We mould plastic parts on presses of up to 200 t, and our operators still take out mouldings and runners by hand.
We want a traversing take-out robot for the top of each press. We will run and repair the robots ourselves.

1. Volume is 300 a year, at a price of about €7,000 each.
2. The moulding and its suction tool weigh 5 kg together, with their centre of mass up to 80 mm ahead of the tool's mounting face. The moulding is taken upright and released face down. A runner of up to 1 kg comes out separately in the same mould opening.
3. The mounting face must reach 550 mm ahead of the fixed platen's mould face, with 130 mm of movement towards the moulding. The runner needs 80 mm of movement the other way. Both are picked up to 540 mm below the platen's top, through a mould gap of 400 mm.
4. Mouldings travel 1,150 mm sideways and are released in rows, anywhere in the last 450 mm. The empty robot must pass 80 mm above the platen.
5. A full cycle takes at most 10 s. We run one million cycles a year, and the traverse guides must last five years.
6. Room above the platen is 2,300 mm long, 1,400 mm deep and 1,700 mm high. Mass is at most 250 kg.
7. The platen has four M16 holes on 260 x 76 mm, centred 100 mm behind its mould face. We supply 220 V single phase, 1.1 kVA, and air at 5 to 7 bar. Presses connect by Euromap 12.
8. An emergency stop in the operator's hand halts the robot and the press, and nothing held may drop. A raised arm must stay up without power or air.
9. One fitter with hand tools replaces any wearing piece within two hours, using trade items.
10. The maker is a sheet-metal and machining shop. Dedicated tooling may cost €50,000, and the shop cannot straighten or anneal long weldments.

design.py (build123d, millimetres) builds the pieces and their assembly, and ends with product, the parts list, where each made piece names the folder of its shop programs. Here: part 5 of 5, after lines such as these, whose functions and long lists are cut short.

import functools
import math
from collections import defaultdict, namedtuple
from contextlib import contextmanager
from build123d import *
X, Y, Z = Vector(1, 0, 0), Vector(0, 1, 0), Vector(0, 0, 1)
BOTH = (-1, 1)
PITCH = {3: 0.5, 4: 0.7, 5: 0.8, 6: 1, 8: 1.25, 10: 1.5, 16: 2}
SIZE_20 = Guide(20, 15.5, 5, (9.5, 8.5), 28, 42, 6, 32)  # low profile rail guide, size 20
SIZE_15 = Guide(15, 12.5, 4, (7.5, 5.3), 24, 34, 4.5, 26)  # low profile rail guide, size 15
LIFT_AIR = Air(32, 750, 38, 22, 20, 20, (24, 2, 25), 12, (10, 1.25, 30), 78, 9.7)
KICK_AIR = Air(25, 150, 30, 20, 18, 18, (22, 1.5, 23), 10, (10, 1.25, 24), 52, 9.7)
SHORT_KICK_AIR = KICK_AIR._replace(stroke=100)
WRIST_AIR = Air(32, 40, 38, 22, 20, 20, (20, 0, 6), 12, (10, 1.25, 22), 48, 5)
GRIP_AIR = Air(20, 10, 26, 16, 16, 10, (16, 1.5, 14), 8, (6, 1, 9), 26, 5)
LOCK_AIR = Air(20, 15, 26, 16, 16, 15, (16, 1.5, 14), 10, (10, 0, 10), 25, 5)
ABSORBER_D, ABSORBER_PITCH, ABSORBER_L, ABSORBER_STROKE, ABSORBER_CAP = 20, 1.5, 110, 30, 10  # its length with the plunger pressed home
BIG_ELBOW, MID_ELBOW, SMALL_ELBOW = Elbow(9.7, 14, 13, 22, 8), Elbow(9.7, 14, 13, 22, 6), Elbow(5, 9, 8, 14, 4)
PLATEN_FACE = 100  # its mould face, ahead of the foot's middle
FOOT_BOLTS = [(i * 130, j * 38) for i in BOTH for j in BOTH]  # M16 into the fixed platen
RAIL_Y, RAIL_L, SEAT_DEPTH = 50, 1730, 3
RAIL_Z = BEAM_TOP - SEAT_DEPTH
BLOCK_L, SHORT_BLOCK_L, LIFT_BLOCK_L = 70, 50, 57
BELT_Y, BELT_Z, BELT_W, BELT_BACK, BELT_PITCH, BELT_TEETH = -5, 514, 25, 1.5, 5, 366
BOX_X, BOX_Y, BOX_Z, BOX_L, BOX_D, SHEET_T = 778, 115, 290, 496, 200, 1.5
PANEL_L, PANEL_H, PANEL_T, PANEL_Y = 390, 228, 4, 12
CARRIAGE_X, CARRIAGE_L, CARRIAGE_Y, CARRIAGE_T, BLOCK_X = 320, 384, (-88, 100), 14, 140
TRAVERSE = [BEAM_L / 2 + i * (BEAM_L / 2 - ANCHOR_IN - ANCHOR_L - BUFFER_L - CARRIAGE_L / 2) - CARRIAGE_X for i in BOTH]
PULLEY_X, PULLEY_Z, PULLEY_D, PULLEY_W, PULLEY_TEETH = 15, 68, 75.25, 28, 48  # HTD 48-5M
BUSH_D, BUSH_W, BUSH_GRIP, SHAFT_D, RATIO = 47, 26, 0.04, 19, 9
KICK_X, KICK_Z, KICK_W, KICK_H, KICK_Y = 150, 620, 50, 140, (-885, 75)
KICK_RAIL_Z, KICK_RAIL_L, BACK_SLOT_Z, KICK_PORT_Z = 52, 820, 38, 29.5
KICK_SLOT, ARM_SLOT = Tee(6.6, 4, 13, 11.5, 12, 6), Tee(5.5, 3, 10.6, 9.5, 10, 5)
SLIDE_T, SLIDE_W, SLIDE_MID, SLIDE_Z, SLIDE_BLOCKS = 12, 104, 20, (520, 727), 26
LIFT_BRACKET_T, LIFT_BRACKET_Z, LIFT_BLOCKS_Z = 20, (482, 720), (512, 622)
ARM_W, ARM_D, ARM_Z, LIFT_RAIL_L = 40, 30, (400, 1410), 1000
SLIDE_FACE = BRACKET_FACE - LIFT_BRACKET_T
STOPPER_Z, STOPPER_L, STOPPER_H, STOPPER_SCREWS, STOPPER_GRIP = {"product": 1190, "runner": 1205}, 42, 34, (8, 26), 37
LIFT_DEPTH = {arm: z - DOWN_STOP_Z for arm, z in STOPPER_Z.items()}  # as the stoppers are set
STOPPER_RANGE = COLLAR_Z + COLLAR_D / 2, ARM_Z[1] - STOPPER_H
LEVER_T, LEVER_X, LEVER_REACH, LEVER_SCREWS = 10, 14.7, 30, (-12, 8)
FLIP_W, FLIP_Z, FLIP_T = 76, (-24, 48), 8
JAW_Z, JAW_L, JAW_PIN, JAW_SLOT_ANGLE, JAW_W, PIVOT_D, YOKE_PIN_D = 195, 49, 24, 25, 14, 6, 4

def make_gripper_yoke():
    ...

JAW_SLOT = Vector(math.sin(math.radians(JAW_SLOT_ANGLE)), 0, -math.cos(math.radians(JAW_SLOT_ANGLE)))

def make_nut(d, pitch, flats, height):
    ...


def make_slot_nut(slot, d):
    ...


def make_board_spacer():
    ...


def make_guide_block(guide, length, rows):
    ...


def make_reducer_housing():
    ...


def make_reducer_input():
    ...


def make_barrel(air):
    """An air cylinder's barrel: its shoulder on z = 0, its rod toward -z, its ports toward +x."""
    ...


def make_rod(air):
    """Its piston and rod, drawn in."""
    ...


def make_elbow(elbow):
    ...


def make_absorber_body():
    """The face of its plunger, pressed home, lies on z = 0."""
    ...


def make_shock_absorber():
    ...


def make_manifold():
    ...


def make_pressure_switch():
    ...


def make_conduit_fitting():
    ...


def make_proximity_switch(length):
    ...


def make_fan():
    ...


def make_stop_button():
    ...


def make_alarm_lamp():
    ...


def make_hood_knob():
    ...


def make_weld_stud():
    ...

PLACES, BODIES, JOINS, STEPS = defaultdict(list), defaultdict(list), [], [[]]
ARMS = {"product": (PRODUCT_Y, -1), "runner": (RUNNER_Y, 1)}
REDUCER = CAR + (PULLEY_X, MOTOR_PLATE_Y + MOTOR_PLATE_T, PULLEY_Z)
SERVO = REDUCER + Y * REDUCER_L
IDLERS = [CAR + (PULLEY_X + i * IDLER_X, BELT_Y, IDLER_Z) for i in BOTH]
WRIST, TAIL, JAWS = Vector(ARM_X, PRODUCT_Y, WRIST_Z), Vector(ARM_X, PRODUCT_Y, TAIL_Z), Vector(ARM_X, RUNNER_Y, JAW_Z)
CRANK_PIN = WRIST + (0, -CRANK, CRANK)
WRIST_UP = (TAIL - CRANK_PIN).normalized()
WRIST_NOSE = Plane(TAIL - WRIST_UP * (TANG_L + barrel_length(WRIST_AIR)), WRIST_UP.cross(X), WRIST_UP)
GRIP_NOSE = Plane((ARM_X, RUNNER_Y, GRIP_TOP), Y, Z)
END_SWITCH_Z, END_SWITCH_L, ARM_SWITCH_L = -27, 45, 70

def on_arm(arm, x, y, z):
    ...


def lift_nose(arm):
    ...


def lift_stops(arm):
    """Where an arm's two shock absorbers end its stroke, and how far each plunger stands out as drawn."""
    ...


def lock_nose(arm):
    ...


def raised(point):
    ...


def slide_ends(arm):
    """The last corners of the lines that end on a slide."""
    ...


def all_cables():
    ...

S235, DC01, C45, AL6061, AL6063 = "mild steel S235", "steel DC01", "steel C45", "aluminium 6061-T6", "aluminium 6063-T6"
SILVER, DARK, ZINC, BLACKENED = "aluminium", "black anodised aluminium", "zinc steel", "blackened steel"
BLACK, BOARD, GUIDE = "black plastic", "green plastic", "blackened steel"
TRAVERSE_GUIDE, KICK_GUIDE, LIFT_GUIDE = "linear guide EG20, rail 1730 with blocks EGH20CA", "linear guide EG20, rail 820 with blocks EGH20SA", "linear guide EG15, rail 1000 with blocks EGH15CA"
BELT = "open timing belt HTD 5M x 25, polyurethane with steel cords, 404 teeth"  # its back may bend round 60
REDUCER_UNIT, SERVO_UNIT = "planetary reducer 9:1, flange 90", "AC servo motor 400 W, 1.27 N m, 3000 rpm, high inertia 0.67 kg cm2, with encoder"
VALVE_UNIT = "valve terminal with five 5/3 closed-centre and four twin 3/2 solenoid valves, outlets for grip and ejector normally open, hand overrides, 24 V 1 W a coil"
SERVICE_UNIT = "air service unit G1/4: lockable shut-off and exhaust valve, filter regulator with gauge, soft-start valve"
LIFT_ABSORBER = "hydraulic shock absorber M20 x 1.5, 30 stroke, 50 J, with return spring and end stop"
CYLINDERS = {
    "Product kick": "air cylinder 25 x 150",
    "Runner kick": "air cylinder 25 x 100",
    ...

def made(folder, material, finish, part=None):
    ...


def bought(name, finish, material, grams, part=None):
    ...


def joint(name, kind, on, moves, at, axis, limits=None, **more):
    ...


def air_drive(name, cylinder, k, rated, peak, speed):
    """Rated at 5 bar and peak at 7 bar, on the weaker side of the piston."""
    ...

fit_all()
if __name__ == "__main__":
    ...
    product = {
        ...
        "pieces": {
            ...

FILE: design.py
            "Gripper yoke": made("gripper_yoke", C45, BLACKENED, make_gripper_yoke()),
            "Gripper jaw": made("gripper_jaw", C45, BLACKENED),
            "Pendant front": made("pendant_front", "ABS", BLACK),
            "Pendant back": made("pendant_back", "ABS", BLACK),
            "White key": made("key_cap", "silicone", "white plastic"),
            "Yellow key": made("key_cap", "silicone", "#f2dc30 plastic"),
            "Key board": made("key_board", "FR4", BOARD),
            "Traverse rail": bought(TRAVERSE_GUIDE, GUIDE, "steel", 3600),
            "Traverse block": bought(TRAVERSE_GUIDE, GUIDE, "steel", 320, make_guide_block(SIZE_20, BLOCK_L, BOTH)),
            "Kick rail": bought(KICK_GUIDE, GUIDE, "steel", 1700),
            "Kick block": bought(KICK_GUIDE, GUIDE, "steel", 190, make_guide_block(SIZE_20, SHORT_BLOCK_L, (0,))),
            "Lift rail": bought(LIFT_GUIDE, GUIDE, "steel", 1250),
            "Lift block": bought(LIFT_GUIDE, GUIDE, "steel", 150, make_guide_block(SIZE_15, LIFT_BLOCK_L, BOTH)),
            "End buffer": bought("polyurethane buffer bar 70 x 15 x 25 on a steel back, 90 Shore A", "#c9cbcb plastic", "TPU", 58),
            "Belt": bought(BELT, "#c9cbcb plastic", "TPU", 220),
            "Belt loop": bought(BELT, "#c9cbcb plastic", "TPU", 35),
            "Drive pulley": bought("timing pulley HTD 48-5M without flanges, bore 47 H7", BLACKENED, "steel", 550),
            "Keyless bush": bought("keyless clamping bush 19 x 47", "steel", "steel", 240),
            "Reducer housing": bought(REDUCER_UNIT, "aluminium", "steel", 1650, make_reducer_housing()),
            "Reducer output": bought(REDUCER_UNIT, "steel", "steel", 560),
            "Reducer input": bought(REDUCER_UNIT, "steel", "steel", 130, make_reducer_input()),
            "Servo stator": bought(SERVO_UNIT, DARK, "steel", 830),
            "Servo rotor": bought(SERVO_UNIT, "steel", "steel", 490),
            "Servo encoder": bought(SERVO_UNIT, BLACK, "PBT-GF30", 70),
            "Bearing outer ring": {"bought": "BEARING 6001"},
            "Bearing inner ring": {"bought": "BEARING 6001"},
            "Product kick barrel": bought(CYLINDERS["Product kick"], SILVER, "aluminium", 210, make_barrel(KICK_AIR)),
            "Product kick rod": bought(CYLINDERS["Product kick"], "chrome", "steel", 160, make_rod(KICK_AIR)),
            "Runner kick barrel": bought(CYLINDERS["Runner kick"], SILVER, "aluminium", 185, make_barrel(SHORT_KICK_AIR)),
            "Runner kick rod": bought(CYLINDERS["Runner kick"], "chrome", "steel", 130, make_rod(SHORT_KICK_AIR)),
            "Lift barrel": bought(CYLINDERS["Lift"], SILVER, "aluminium", 520, make_barrel(LIFT_AIR)),
            "Lift rod": bought(CYLINDERS["Lift"], "chrome", "steel", 790, make_rod(LIFT_AIR)),
            "Lock barrel": bought(CYLINDERS["Lock"], SILVER, "aluminium", 85, make_barrel(LOCK_AIR)),
            "Lock rod": bought(CYLINDERS["Lock"], "chrome", "steel", 50),
            "Lock knob": bought(CYLINDERS["Lock"], BLACK, "PA6", 4),
            "Wrist barrel": bought(CYLINDERS["Wrist"], SILVER, "aluminium", 260, make_barrel(WRIST_AIR)),
            "Wrist rod": bought(CYLINDERS["Wrist"], "chrome", "steel", 140, make_rod(WRIST_AIR)),
            "Grip barrel": bought(CYLINDERS["Grip"], SILVER, "aluminium", 65, make_barrel(GRIP_AIR)),
            "Grip rod": bought(CYLINDERS["Grip"], "chrome", "steel", 30, make_rod(GRIP_AIR)),
            "Elbow fitting": bought("push-in elbow G1/8 with flow control, for tube 8", BLACK, "PBT-GF30", 18, make_elbow(BIG_ELBOW)),
            "Medium elbow fitting": bought("push-in elbow G1/8 with flow control, for tube 6", BLACK, "PBT-GF30", 17, make_elbow(MID_ELBOW)),
            "Small elbow fitting": bought("push-in elbow M5 with flow control, for tube 4", BLACK, "PBT-GF30", 5, make_elbow(SMALL_ELBOW)),
            "Plain elbow fitting": bought("push-in elbow M5 for tube 4", BLACK, "PBT-GF30", 4, make_elbow(SMALL_ELBOW)),
            "Shock absorber": bought("hydraulic shock absorber M20 x 1.5, 30 stroke", BLACKENED, "steel", 200, make_shock_absorber()),
            "Absorber body": bought(LIFT_ABSORBER, BLACKENED, "steel", 175, make_absorber_body()),
            "Absorber plunger": bought(LIFT_ABSORBER, "chrome", "steel", 30),
            "Valve manifold": bought(VALVE_UNIT, "aluminium", "aluminium", 480, make_manifold()),
            "Solenoid valve": bought(VALVE_UNIT, "grey plastic", "aluminium", 85),
            "Pressure switch": bought("air pressure switch G1/8, 24 V 2 A, open under 4 bar", "brass", "brass", 40, make_pressure_switch()),
            "Vacuum ejector": bought("vacuum ejector with 24 V vacuum switch", BLACK, "PBT-GF30", 90),
            "Shut-off valve": bought(SERVICE_UNIT, "aluminium", "aluminium", 200),
            "Filter regulator": bought(SERVICE_UNIT, "aluminium", "aluminium", 420),
            "Soft start valve": bought(SERVICE_UNIT, "aluminium", "aluminium", 190),
            "Lift chain": bought("energy chain 15 x 25 R60", BLACK, "PA6-GF30", 260),
            "Lift chain end": bought("end link for energy chain 15 x 25", BLACK, "PA6-GF30", 9),
            "Kick chain": bought("energy chain 25 x 38 R90", BLACK, "PA6-GF30", 640),
            "Kick chain end": bought("end link for energy chain 25 x 38", BLACK, "PA6-GF30", 18),
            "Conduit fitting": bought("conduit gland M25 x 1.5", BLACK, "PA6", 14, make_conduit_fitting()),
            "Conduit clamp": bought("strain relief clamp with grommet sleeves, for two conduits and a hose", BLACK, "PA6", 55),
            "Gland": {"bought": "GLAND M16", "finish": BLACK},
            "Hose tie": bought("cable tie 8 wide", BLACK, "PA6", 2),
            "End switch": bought("inductive proximity sensor M8 x 45, 24 V, range 2 on steel", "chrome", "brass", 20, make_proximity_switch(END_SWITCH_L)),
            "Arm switch": bought("inductive proximity sensor M8 x 70, 24 V, range 2 on steel", "chrome", "brass", 28, make_proximity_switch(ARM_SWITCH_L)),
            "Zone switch": bought("flat inductive proximity sensor, 24 V", BLACK, "PBT-GF30", 15),
            "Kick reed switch": bought("reed sensor 24 V with snap clip for bore 25", BLACK, "PA6", 6),
            "Lift reed switch": bought("reed sensor 24 V with snap clip for bore 32, short lead", BLACK, "PA6", 6),
            "Wrist reed switch": bought("reed sensor 24 V with snap clip for bore 32", BLACK, "PA6", 6),
            "Grip reed switch": bought("reed sensor 24 V with snap clip for bore 20", BLACK, "PA6", 5),
            "DIN rail": bought("top-hat rail EN 60715 35 x 7.5", ZINC, "steel", 100),
            "Mains terminals": bought("DIN rail terminal blocks L, N, PE 2.5 mm2", "grey plastic", "PA6 V0", 50),
            "Circuit breaker": bought("two-pole circuit breaker 230 V C6 A", "white plastic", "PA6 V0", 210),
            "Mains filter": bought("DIN rail mains filter 230 V 6 A", "aluminium", "PA6 V0", 230),
            "Contactor": bought("contactor 230 V 9 A, coil 24 V DC, with mirror contact", "grey plastic", "PA6 V0", 330),
            "Power supply": bought("DIN rail power supply 230 V to 24 V 4 A", "aluminium", "PC V0", 480),
            "Safety relay": bought("two-channel safety relay 24 V with monitored reset, three make contacts 6 A", "#f2dc30 plastic", "PA6 V0", 190),
            "Servo drive": bought("AC servo drive 230 V 400 W, 2.8 A, 8.4 A peak, with safe torque off, dynamic brake and 40 W braking resistor", BLACK, "PC-ABS V0", 900),
            "Fan": bought("fan 60 x 25, 24 V 2 W", BLACK, "PBT-GF30", 60, make_fan()),
            "Terminal block": bought("terminal block, 10 ways, with cover posts", BLACK, "PA6", 30),
            "Machine plug": bought("Euromap 12 plug, 32 pins", "grey paint", "aluminium", 320),
            "Mains plug": bought("mains plug 230 V 10 A with earth", BLACK, "PVC", 60),
            "Screen": bought("3.5 inch colour display module, 5 V", "#7fb4e6 plastic", "glass", 40),
            "Key switch": bought("tactile switch 6 x 6 x 4.3", BLACK, "PA6", 0.2),
            "Stop button": bought("emergency stop button 16 mm, three break contacts 24 V 3 A", "#e03c2a plastic", "PA6", 18, make_stop_button()),
            "Stop button nut": bought("panel nut M16 x 1", BLACK, "PA6", 1, make_nut(16, 1, 19, 4)),
            "Light pipe": bought("upright light pipe 2.8 mm with foot", "#6f7a72 plastic", "PC", 0.1),
            "Strain relief": bought("strain relief grommet for 6 mm cable", "black rubber", "TPE", 4),
            "Alarm lamp": bought("LED alarm lamp with buzzer 22 mm, 24 V 0.5 W", "#a85a1c plastic", "PC", 22, make_alarm_lamp()),
            "Hood knob": bought("knob screw M4 x 8", BLACK, "steel", 8, make_hood_knob()),
            "Slot nut M6": bought("slot nut M6, 12 x 6", ZINC, "steel", 6, make_slot_nut(KICK_SLOT, 6)),
            "Slot nut M5": bought("slot nut M5, 10 x 5", ZINC, "steel", 4, make_slot_nut(ARM_SLOT, 5)),
            "Lock nut M16": bought("gland lock nut M16 x 1.5", BLACK, "PA6", 1, make_nut(16, 1.5, 20, 4)),
            "Lock nut M20": bought("lock nut M20 x 1.5, 26 across flats", ZINC, "steel", 15, make_nut(20, 1.5, 26, 7)),
            "Lock nut M22": bought("lock nut M22 x 1.5, 27 across flats", ZINC, "steel", 14, make_nut(22, 1.5, 27, 7)),
            "Lock nut M24": bought("lock nut M24 x 2, 32 across flats", ZINC, "steel", 27, make_nut(24, 2, 32, 8)),
            "Lock nut M25": bought("gland lock nut M25 x 1.5", BLACK, "PA6", 2, make_nut(25, 1.5, 30, 5)),
            "Board spacer": bought("hexagon spacer M3 x 12, male and female", "brass", "brass", 3, make_board_spacer()),
            "Earth lug": bought("ring terminal M5 for the earth wire", "brass", "brass", 0.5),
            "Switch nut M8": {"bought": "ISO4035 M8x1"},
            "Rod nut M10": {"bought": "ISO4035 M10x1.25"},
            "Nut M5": {"bought": "ISO4032 M5"},
            "Nut M8": {"bought": "ISO4032 M8"},
            "Washer M6": {"bought": "ISO7089 M6"},
            "Clinch nut M4": {"bought": "CLINCH M4"},
            "Weld boss M5": bought("weld stud with M5 inside thread", "steel", "steel", 5, make_nut(5, PITCH[5], 10, PANEL_Y - SHEET_T)),
            "Standoff M3": {"bought": "STANDOFF M3x12"},
            "Earth stud": bought("weld stud M5 x 12", "steel", "steel", 2, make_weld_stud()),
            "Tension rod M8x70": {"bought": "ROD M8x70"},
            "Dowel 6x24": {"bought": "ISO2338 6x24"},
            "Dowel 5x16": {"bought": "ISO2338 5x16"},
            "Crank pin": {"bought": "ISO2338 8x36"},
            "Yoke pin": {"bought": "ISO2338 4x14"},
            "E clip": {"bought": "DIN6799 8"},
            "Tapping screw": {"bought": "TAPPING 2.9x9.5"},
            "Platen bolt M16x35": {"bought": "ISO4762 M16x35", "finish": BLACKENED, "hosted": True},
            "Pivot bush": bought("wrapped plain bearing bush 12 x 14 x 10", "bronze", "phosphor bronze", 3),
            "Tool port": bought("push-in connector block with two ways, for tubes 6 and 4", BLACK, "PBT-GF30", 10),
            "Beam earth lug": bought("ring terminal M8 for the earth wire", "brass", "brass", 2),
            "Washer M8": {"bought": "ISO7089 M8"},
            "Nyloc nut M4": {"bought": "ISO10511 M4"},
            "Nyloc nut M10": {"bought": "ISO7040 M10"},
            "Screw M3x16": {"bought": "ISO4762 M3x16", "finish": BLACKENED},
            "Screw M3x40": {"bought": "ISO4762 M3x40", "finish": BLACKENED},
            "Screw M4x12": {"bought": "ISO4762 M4x12", "finish": BLACKENED},
            "Screw M4x16": {"bought": "ISO4762 M4x16", "finish": BLACKENED},
            "Screw M4x20": {"bought": "ISO4762 M4x20", "finish": BLACKENED},
            "Screw M4x25": {"bought": "ISO4762 M4x25", "finish": BLACKENED},
            "Screw M4x50": {"bought": "ISO4762 M4x50", "finish": BLACKENED},
            "Screw M5x12": {"bought": "ISO4762 M5x12", "finish": BLACKENED},
            "Screw M5x16": {"bought": "ISO4762 M5x16", "finish": BLACKENED},
            "Screw M5x20": {"bought": "ISO4762 M5x20", "finish": BLACKENED},
            "Screw M5x25": {"bought": "ISO4762 M5x25", "finish": BLACKENED},
            "Screw M5x40": {"bought": "ISO4762 M5x40", "finish": BLACKENED},
            "Screw M5x45": {"bought": "ISO4762 M5x45", "finish": BLACKENED},
            "Screw M5x50": {"bought": "ISO4762 M5x50", "finish": BLACKENED},
            "Screw M6x12": {"bought": "ISO4762 M6x12", "finish": BLACKENED},
            "Screw M6x16": {"bought": "ISO4762 M6x16", "finish": BLACKENED},
            "Screw M6x20": {"bought": "ISO4762 M6x20", "finish": BLACKENED},
            "Screw M6x25": {"bought": "ISO4762 M6x25", "finish": BLACKENED},
            "Screw M6x30": {"bought": "ISO4762 M6x30", "finish": BLACKENED},
            "Screw M8x20": {"bought": "ISO4762 M8x20", "finish": BLACKENED},
            "Screw M8x25": {"bought": "ISO4762 M8x25", "finish": BLACKENED},
            "Screw M8x55": {"bought": "ISO4762 M8x55", "finish": BLACKENED},
            "Screw M10x25": {"bought": "ISO4762 M10x25", "finish": BLACKENED},
            "Screw M10x70": {"bought": "ISO4762 M10x70", "finish": BLACKENED},
            "Hexagon screw M6x12": {"bought": "ISO4017 M6x12", "finish": BLACKENED},
            "Hexagon screw M6x20": {"bought": "ISO4017 M6x20", "finish": BLACKENED},
            "Button screw M3x6": {"bought": "ISO7380 M3x6"},
            "Button screw M4x6": {"bought": "ISO7380 M4x6"},
            "Button screw M4x8": {"bought": "ISO7380 M4x8"},
            "Button screw M4x10": {"bought": "ISO7380 M4x10"},
            "Button screw M4x12": {"bought": "ISO7380 M4x12"},
            "Button screw M4x16": {"bought": "ISO7380 M4x16"},
        },
        "bodies": dict(BODIES),
        "joins": JOINS,
        "joints": [
            joint("traverse", "slide", "frame", "carriage", (CARRIAGE_X, -RAIL_Y, RAIL_Z + 10), X, TRAVERSE),
            joint("pulley", "hinge", "carriage", "pulley", REDUCER, Y),
            joint("servo rotor", "hinge", "carriage", "servo rotor", SERVO, Y),
            joint("inner idler", "hinge", "carriage", "inner idler", IDLERS[0], Y),
            joint("outer idler", "hinge", "carriage", "outer idler", IDLERS[1], Y),
            *[joint(f"{arm} kick", "slide", "carriage", f"{arm} slide", on_arm(arm, SLIDE_FACE - 30, SLIDE_MID, KICK_Z + KICK_RAIL_Z), Y * ARMS[arm][1], [0, air.stroke]) for arm, air in zip(ARMS, (KICK_AIR, SHORT_KICK_AIR))],
            *[joint(f"{arm} lock", "slide", f"{arm} slide", f"{arm} lock pin", lock_nose(arm).origin, -X, [0, LOCK_AIR.stroke]) for arm in ARMS],
            *[joint(f"{arm} stopper", "slide", f"{arm} arm", f"{arm} stopper", on_arm(arm, ARM_W / 2, 0, STOPPER_Z[arm]), Z, [z - STOPPER_Z[arm] for z in STOPPER_RANGE], holds_by=[f"Stroke stopper-{k}", f"Arm profile-{k}"]) for k, arm in enumerate(ARMS, 1)],
            *[joint(f"{arm} lift", "slide", f"{arm} slide", f"{arm} arm", on_arm(arm, -28, 0, LIFT_BLOCKS_Z[1]), -Z, [0, LIFT_AIR.stroke], after={f"{arm} lock": LOCK_AIR.stroke, f"{arm} stopper": LIFT_AIR.stroke - LIFT_DEPTH[arm]}) for arm in ARMS],
            *[joint(f"{arm} {end} absorber", "slide", f"{arm} slide", f"{arm} {end} plunger", stop.offset(2 * ABSORBER_CAP).origin, stop.z_dir, [stands - ABSORBER_STROKE, stands]) for arm in ARMS for end, (stop, stands) in lift_stops(arm).items()],
            joint("wrist flip", "hinge", "product arm", "flip plate", WRIST, X, [0, 90]),
            joint("wrist cylinder swing", "hinge", "product arm", "wrist cylinder", TAIL, X, [-3, 2]),
            joint("wrist rod", "slide", "wrist cylinder", "wrist rod", WRIST_NOSE.origin, -WRIST_UP, [0, WRIST_AIR.stroke]),
            joint("grip", "slide", "runner arm", "grip rod", GRIP_NOSE.origin, -Z, [0, GRIP_AIR.stroke]),
            joint("outer jaw", "hinge", "runner arm", "outer jaw", JAWS, -Y, [0, 22]),
            joint("inner jaw", "hinge", "runner arm", "inner jaw", JAWS, Y, [0, 22]),
        ],
        "stops": [
            {"joint": "traverse", "at": TRAVERSE[0], "between": ["Carriage plate-1", "End buffer-1"]},
            {"joint": "traverse", "at": TRAVERSE[1], "between": ["Carriage plate-1", "End buffer-2"]},
            {"joint": "runner kick", "at": 0, "between": ["Runner drive lug-1", "Shock absorber-1"]},
            {"joint": "runner kick", "at": SHORT_KICK_AIR.stroke, "between": ["Runner drive lug-1", "Shock absorber-2"]},
            {"joint": "product kick", "at": 0, "between": ["Product drive lug-1", "Shock absorber-3"]},
            {"joint": "product kick", "at": KICK_AIR.stroke, "between": ["Product drive lug-1", "Shock absorber-4"]},
            *[{"joint": f"{arm} stopper", "at": STOPPER_RANGE[0] - STOPPER_Z[arm], "between": [f"Stroke stopper-{k}", f"Limit collar-{k}"]} for k, arm in enumerate(ARMS, 1)],
        ],
        "loops": [
            {"between": ["wrist rod", "flip plate"], "at": raised(CRANK_PIN), "axis": X},
            {"between": ["outer jaw", "grip rod"], "type": "slot", "at": raised(JAWS + (0, -4.5, JAW_PIN)), "axis": Y, "along": JAW_SLOT},
            {"between": ["inner jaw", "grip rod"], "type": "slot", "at": raised(JAWS + (0, 4.5, JAW_PIN)), "axis": Y, "along": (-JAW_SLOT.X, 0, JAW_SLOT.Z)},
        ],
        "couples": [  # the servo turns the pulley, whose teeth climb along the open belt, 240 a turn; the idlers roll on its back
            {"follows": "inner idler", "drive": "traverse", "between": ["Idler-1", "Belt-1"], "friction": True},
            {"follows": "outer idler", "drive": "traverse", "between": ["Idler-2", "Belt-1"], "friction": True},
            {"follows": "pulley", "drive": "traverse", "ratio": 360 / (PULLEY_TEETH * BELT_PITCH), "between": ["Drive pulley-1", "Belt-1"], "belt": "Belt loop-1"},
            {"follows": "servo rotor", "drive": "pulley", "ratio": RATIO, "between": ["Reducer input-1", "Reducer output-1"], "unit": True},
        ],
        "followers": [
            *[{"joint": f"{arm} down absorber", "between": [f"Absorber plunger-{2 * k - 1}", f"Stroke stopper-{k}"], "toward": -1} for k, arm in enumerate(ARMS, 1)],
            *[{"joint": f"{arm} up absorber", "between": [f"Absorber plunger-{2 * k}", f"{arm.title()} rod block-1"], "toward": -1} for k, arm in enumerate(ARMS, 1)],
        ],
        "drives": [
            {"joint": "traverse", "by": ["Servo stator-1", "Servo rotor-1"], "rated": 280, "peak": 840, "speed": 1330},  # 1.27 N m x 9 x 0.94 on a pitch radius of 38.2
            air_drive("product kick", "Product kick", 1, 205, 285, 400),
            air_drive("runner kick", "Runner kick", 1, 205, 285, 400),
            *[air_drive(f"{arm} lift", "Lift", k, 345, 480, 1200) for k, arm in enumerate(ARMS, 1)],
            air_drive("wrist flip", "Wrist", 1, 6.2, 8.7, 225),
            air_drive("grip", "Grip", 1, 115, 165, 100),
            *[air_drive(f"{arm} lock", "Lock", k, 60, 107, 150) for k, arm in enumerate(ARMS, 1)],
        ],
        "tools": [
            {"on": "Flip plate-1", "at": raised(WRIST + (0, -LEVER_REACH - FLIP_T, sum(FLIP_Z) / 2)), "payload_kg": 5},
            {"on": "Gripper body-1", "at": raised(JAWS - Z * 38), "payload_kg": 1},
        ],
        # Mains, 220 V 5 A: plug, cord, gland, terminals, C6 breaker, filter.
        #   Earth: to the power supply and to a stud of its own in the box; from a second stud to lid, beam, filter and servo drive; in the motor cable to the carriage.
        #   Servo rail, 220 V 4 A: filter, contactor, servo drive (2.8 A, 8.4 A peak); motor cable 4 x 1.0 mm2 in the front conduit.
        #   The drive's own resistor takes the 63 J of each stop, 24 W on average; without power its dynamic brake shorts the motor.
        #   Encoder: screened cable from the servo drive, in the rear conduit.
        # 24 V 4 A from the power supply: main board with its 1.25 A fuse, which feeds the fan, relay board, pendant and valve board.
        #   Main board: step and direction to the servo drive; RS-485 to the pendant, and in the rear conduit to the valve board.
        #   Relay board: the moulding machine's interlocks (Euromap 12 plug), the safety relay's cable and the contactor's coil.
        #   Valve board: 16 valve coils of 1 W, alarm lamp; inputs from the home, slow-down, overrun, zone, pressure, vacuum and kick switches,
        #   and through each slide's terminal block from the arm up, arm down, wrist and grip switches.
        #   From a slow-down switch on, the traverse brakes to 300 mm/s within 72 mm, which leaves 3 J for an end buffer.
        # Safe 24 V, 0.6 A, from the safety relay's first contact: contactor, interlock relays, and through the pressure switch the motion and lock valves.
        #   Its other two contacts feed the servo drive's safe torque off. The main board reads this rail.
        #   Stop button: two contacts are the safety relay's channels, watched for cross faults; the third stops the moulding machine (Euromap 19/27).
        #   The machine's emergency stop (1/9) and guard (3/11) lie in series in the safety relay's own supply.
        #   It pulls in again only on the pendant's start key, through the contactor's mirror contact.
        # 5 V 0.5 A: a regulator on the main, valve and key boards.
        # Air, 5 to 7 bar: lockable shut-off and exhaust valve, filter regulator, soft-start valve, 10 mm hose, valve terminal.
        #   Lifts, kicks and wrist have 5/3 closed-centre valves: at a stop, or under 4 bar, they shut the air in and the strokes halt.
        #   The locks' valve vents then, and their springs set the pins under the raised arms. The grip and ejector valves pass air when unpowered; tool air stays powered.
        "cables": all_cables(),
        "order": STEPS[0],
        "show": [
            {"move": {"product lock": LOCK_AIR.stroke, "runner lock": LOCK_AIR.stroke, "grip": GRIP_AIR.stroke}, "seconds": 0.2},
            {"move": {"product lift": LIFT_DEPTH["product"], "runner lift": LIFT_DEPTH["runner"]}, "seconds": 0.7},
            {"move": {"product kick": KICK_AIR.stroke, "runner kick": SHORT_KICK_AIR.stroke}, "seconds": 0.4},
            {"move": {"grip": 0}, "seconds": 0.2},
            {"move": {"product kick": 0, "runner kick": 0}, "seconds": 0.4},
            {"move": {"product lift": 0, "runner lift": 0}, "seconds": 0.7},
            {"move": {"traverse": 800}, "seconds": 0.9},
            {"move": {"grip": GRIP_AIR.stroke}, "seconds": 0.2},
            {"move": {"traverse": 1260, "wrist flip": 90}, "seconds": 0.7},
            {"move": {"product lift": LIFT_DEPTH["product"]}, "seconds": 0.8},
            {"move": {"product lift": 0}, "seconds": 0.8},
            {"move": {"traverse": 0, "wrist flip": 0, "grip": 0}, "seconds": 1.6},
            {"move": {"product lock": 0, "runner lock": 0}, "seconds": 0.4},  # the locks are vented
        ],
        "stands": False,
        "mounted": ["Foot plate-1", *[f"Platen bolt M16x35-{k + 1}" for k in range(len(FOOT_BOLTS))]],
        "part_of": "injection moulding machine",
        "edge": [0, -1, PLATEN_FACE],  # the fixed platen ends here, and the mould space begins
        "beside": ["Pendant back-1"],
        "carries": [{"on": ["Flip plate-1"], "newtons": 50}],
        "spec": {
            "grams": 215000,
            "volts": 220,
            "watts": 1100,
            "flows": [
                *[{"of": "air", "bar": 6, "in": raised(slide_ends(arm)["up"][-1]), "out": raised(lift_nose(arm).from_local_coords((11, 0, 40))), "bore": 2} for arm in ARMS],
                *[{"of": "air", "bar": 6, "in": raised(slide_ends(arm)["lock"][-1]), "out": raised(lock_nose(arm).from_local_coords((7.5, 0, 24))), "open": {f"{arm} lock": LOCK_AIR.stroke}, "bore": 1.5} for arm in ARMS],
            ],
        },
    }
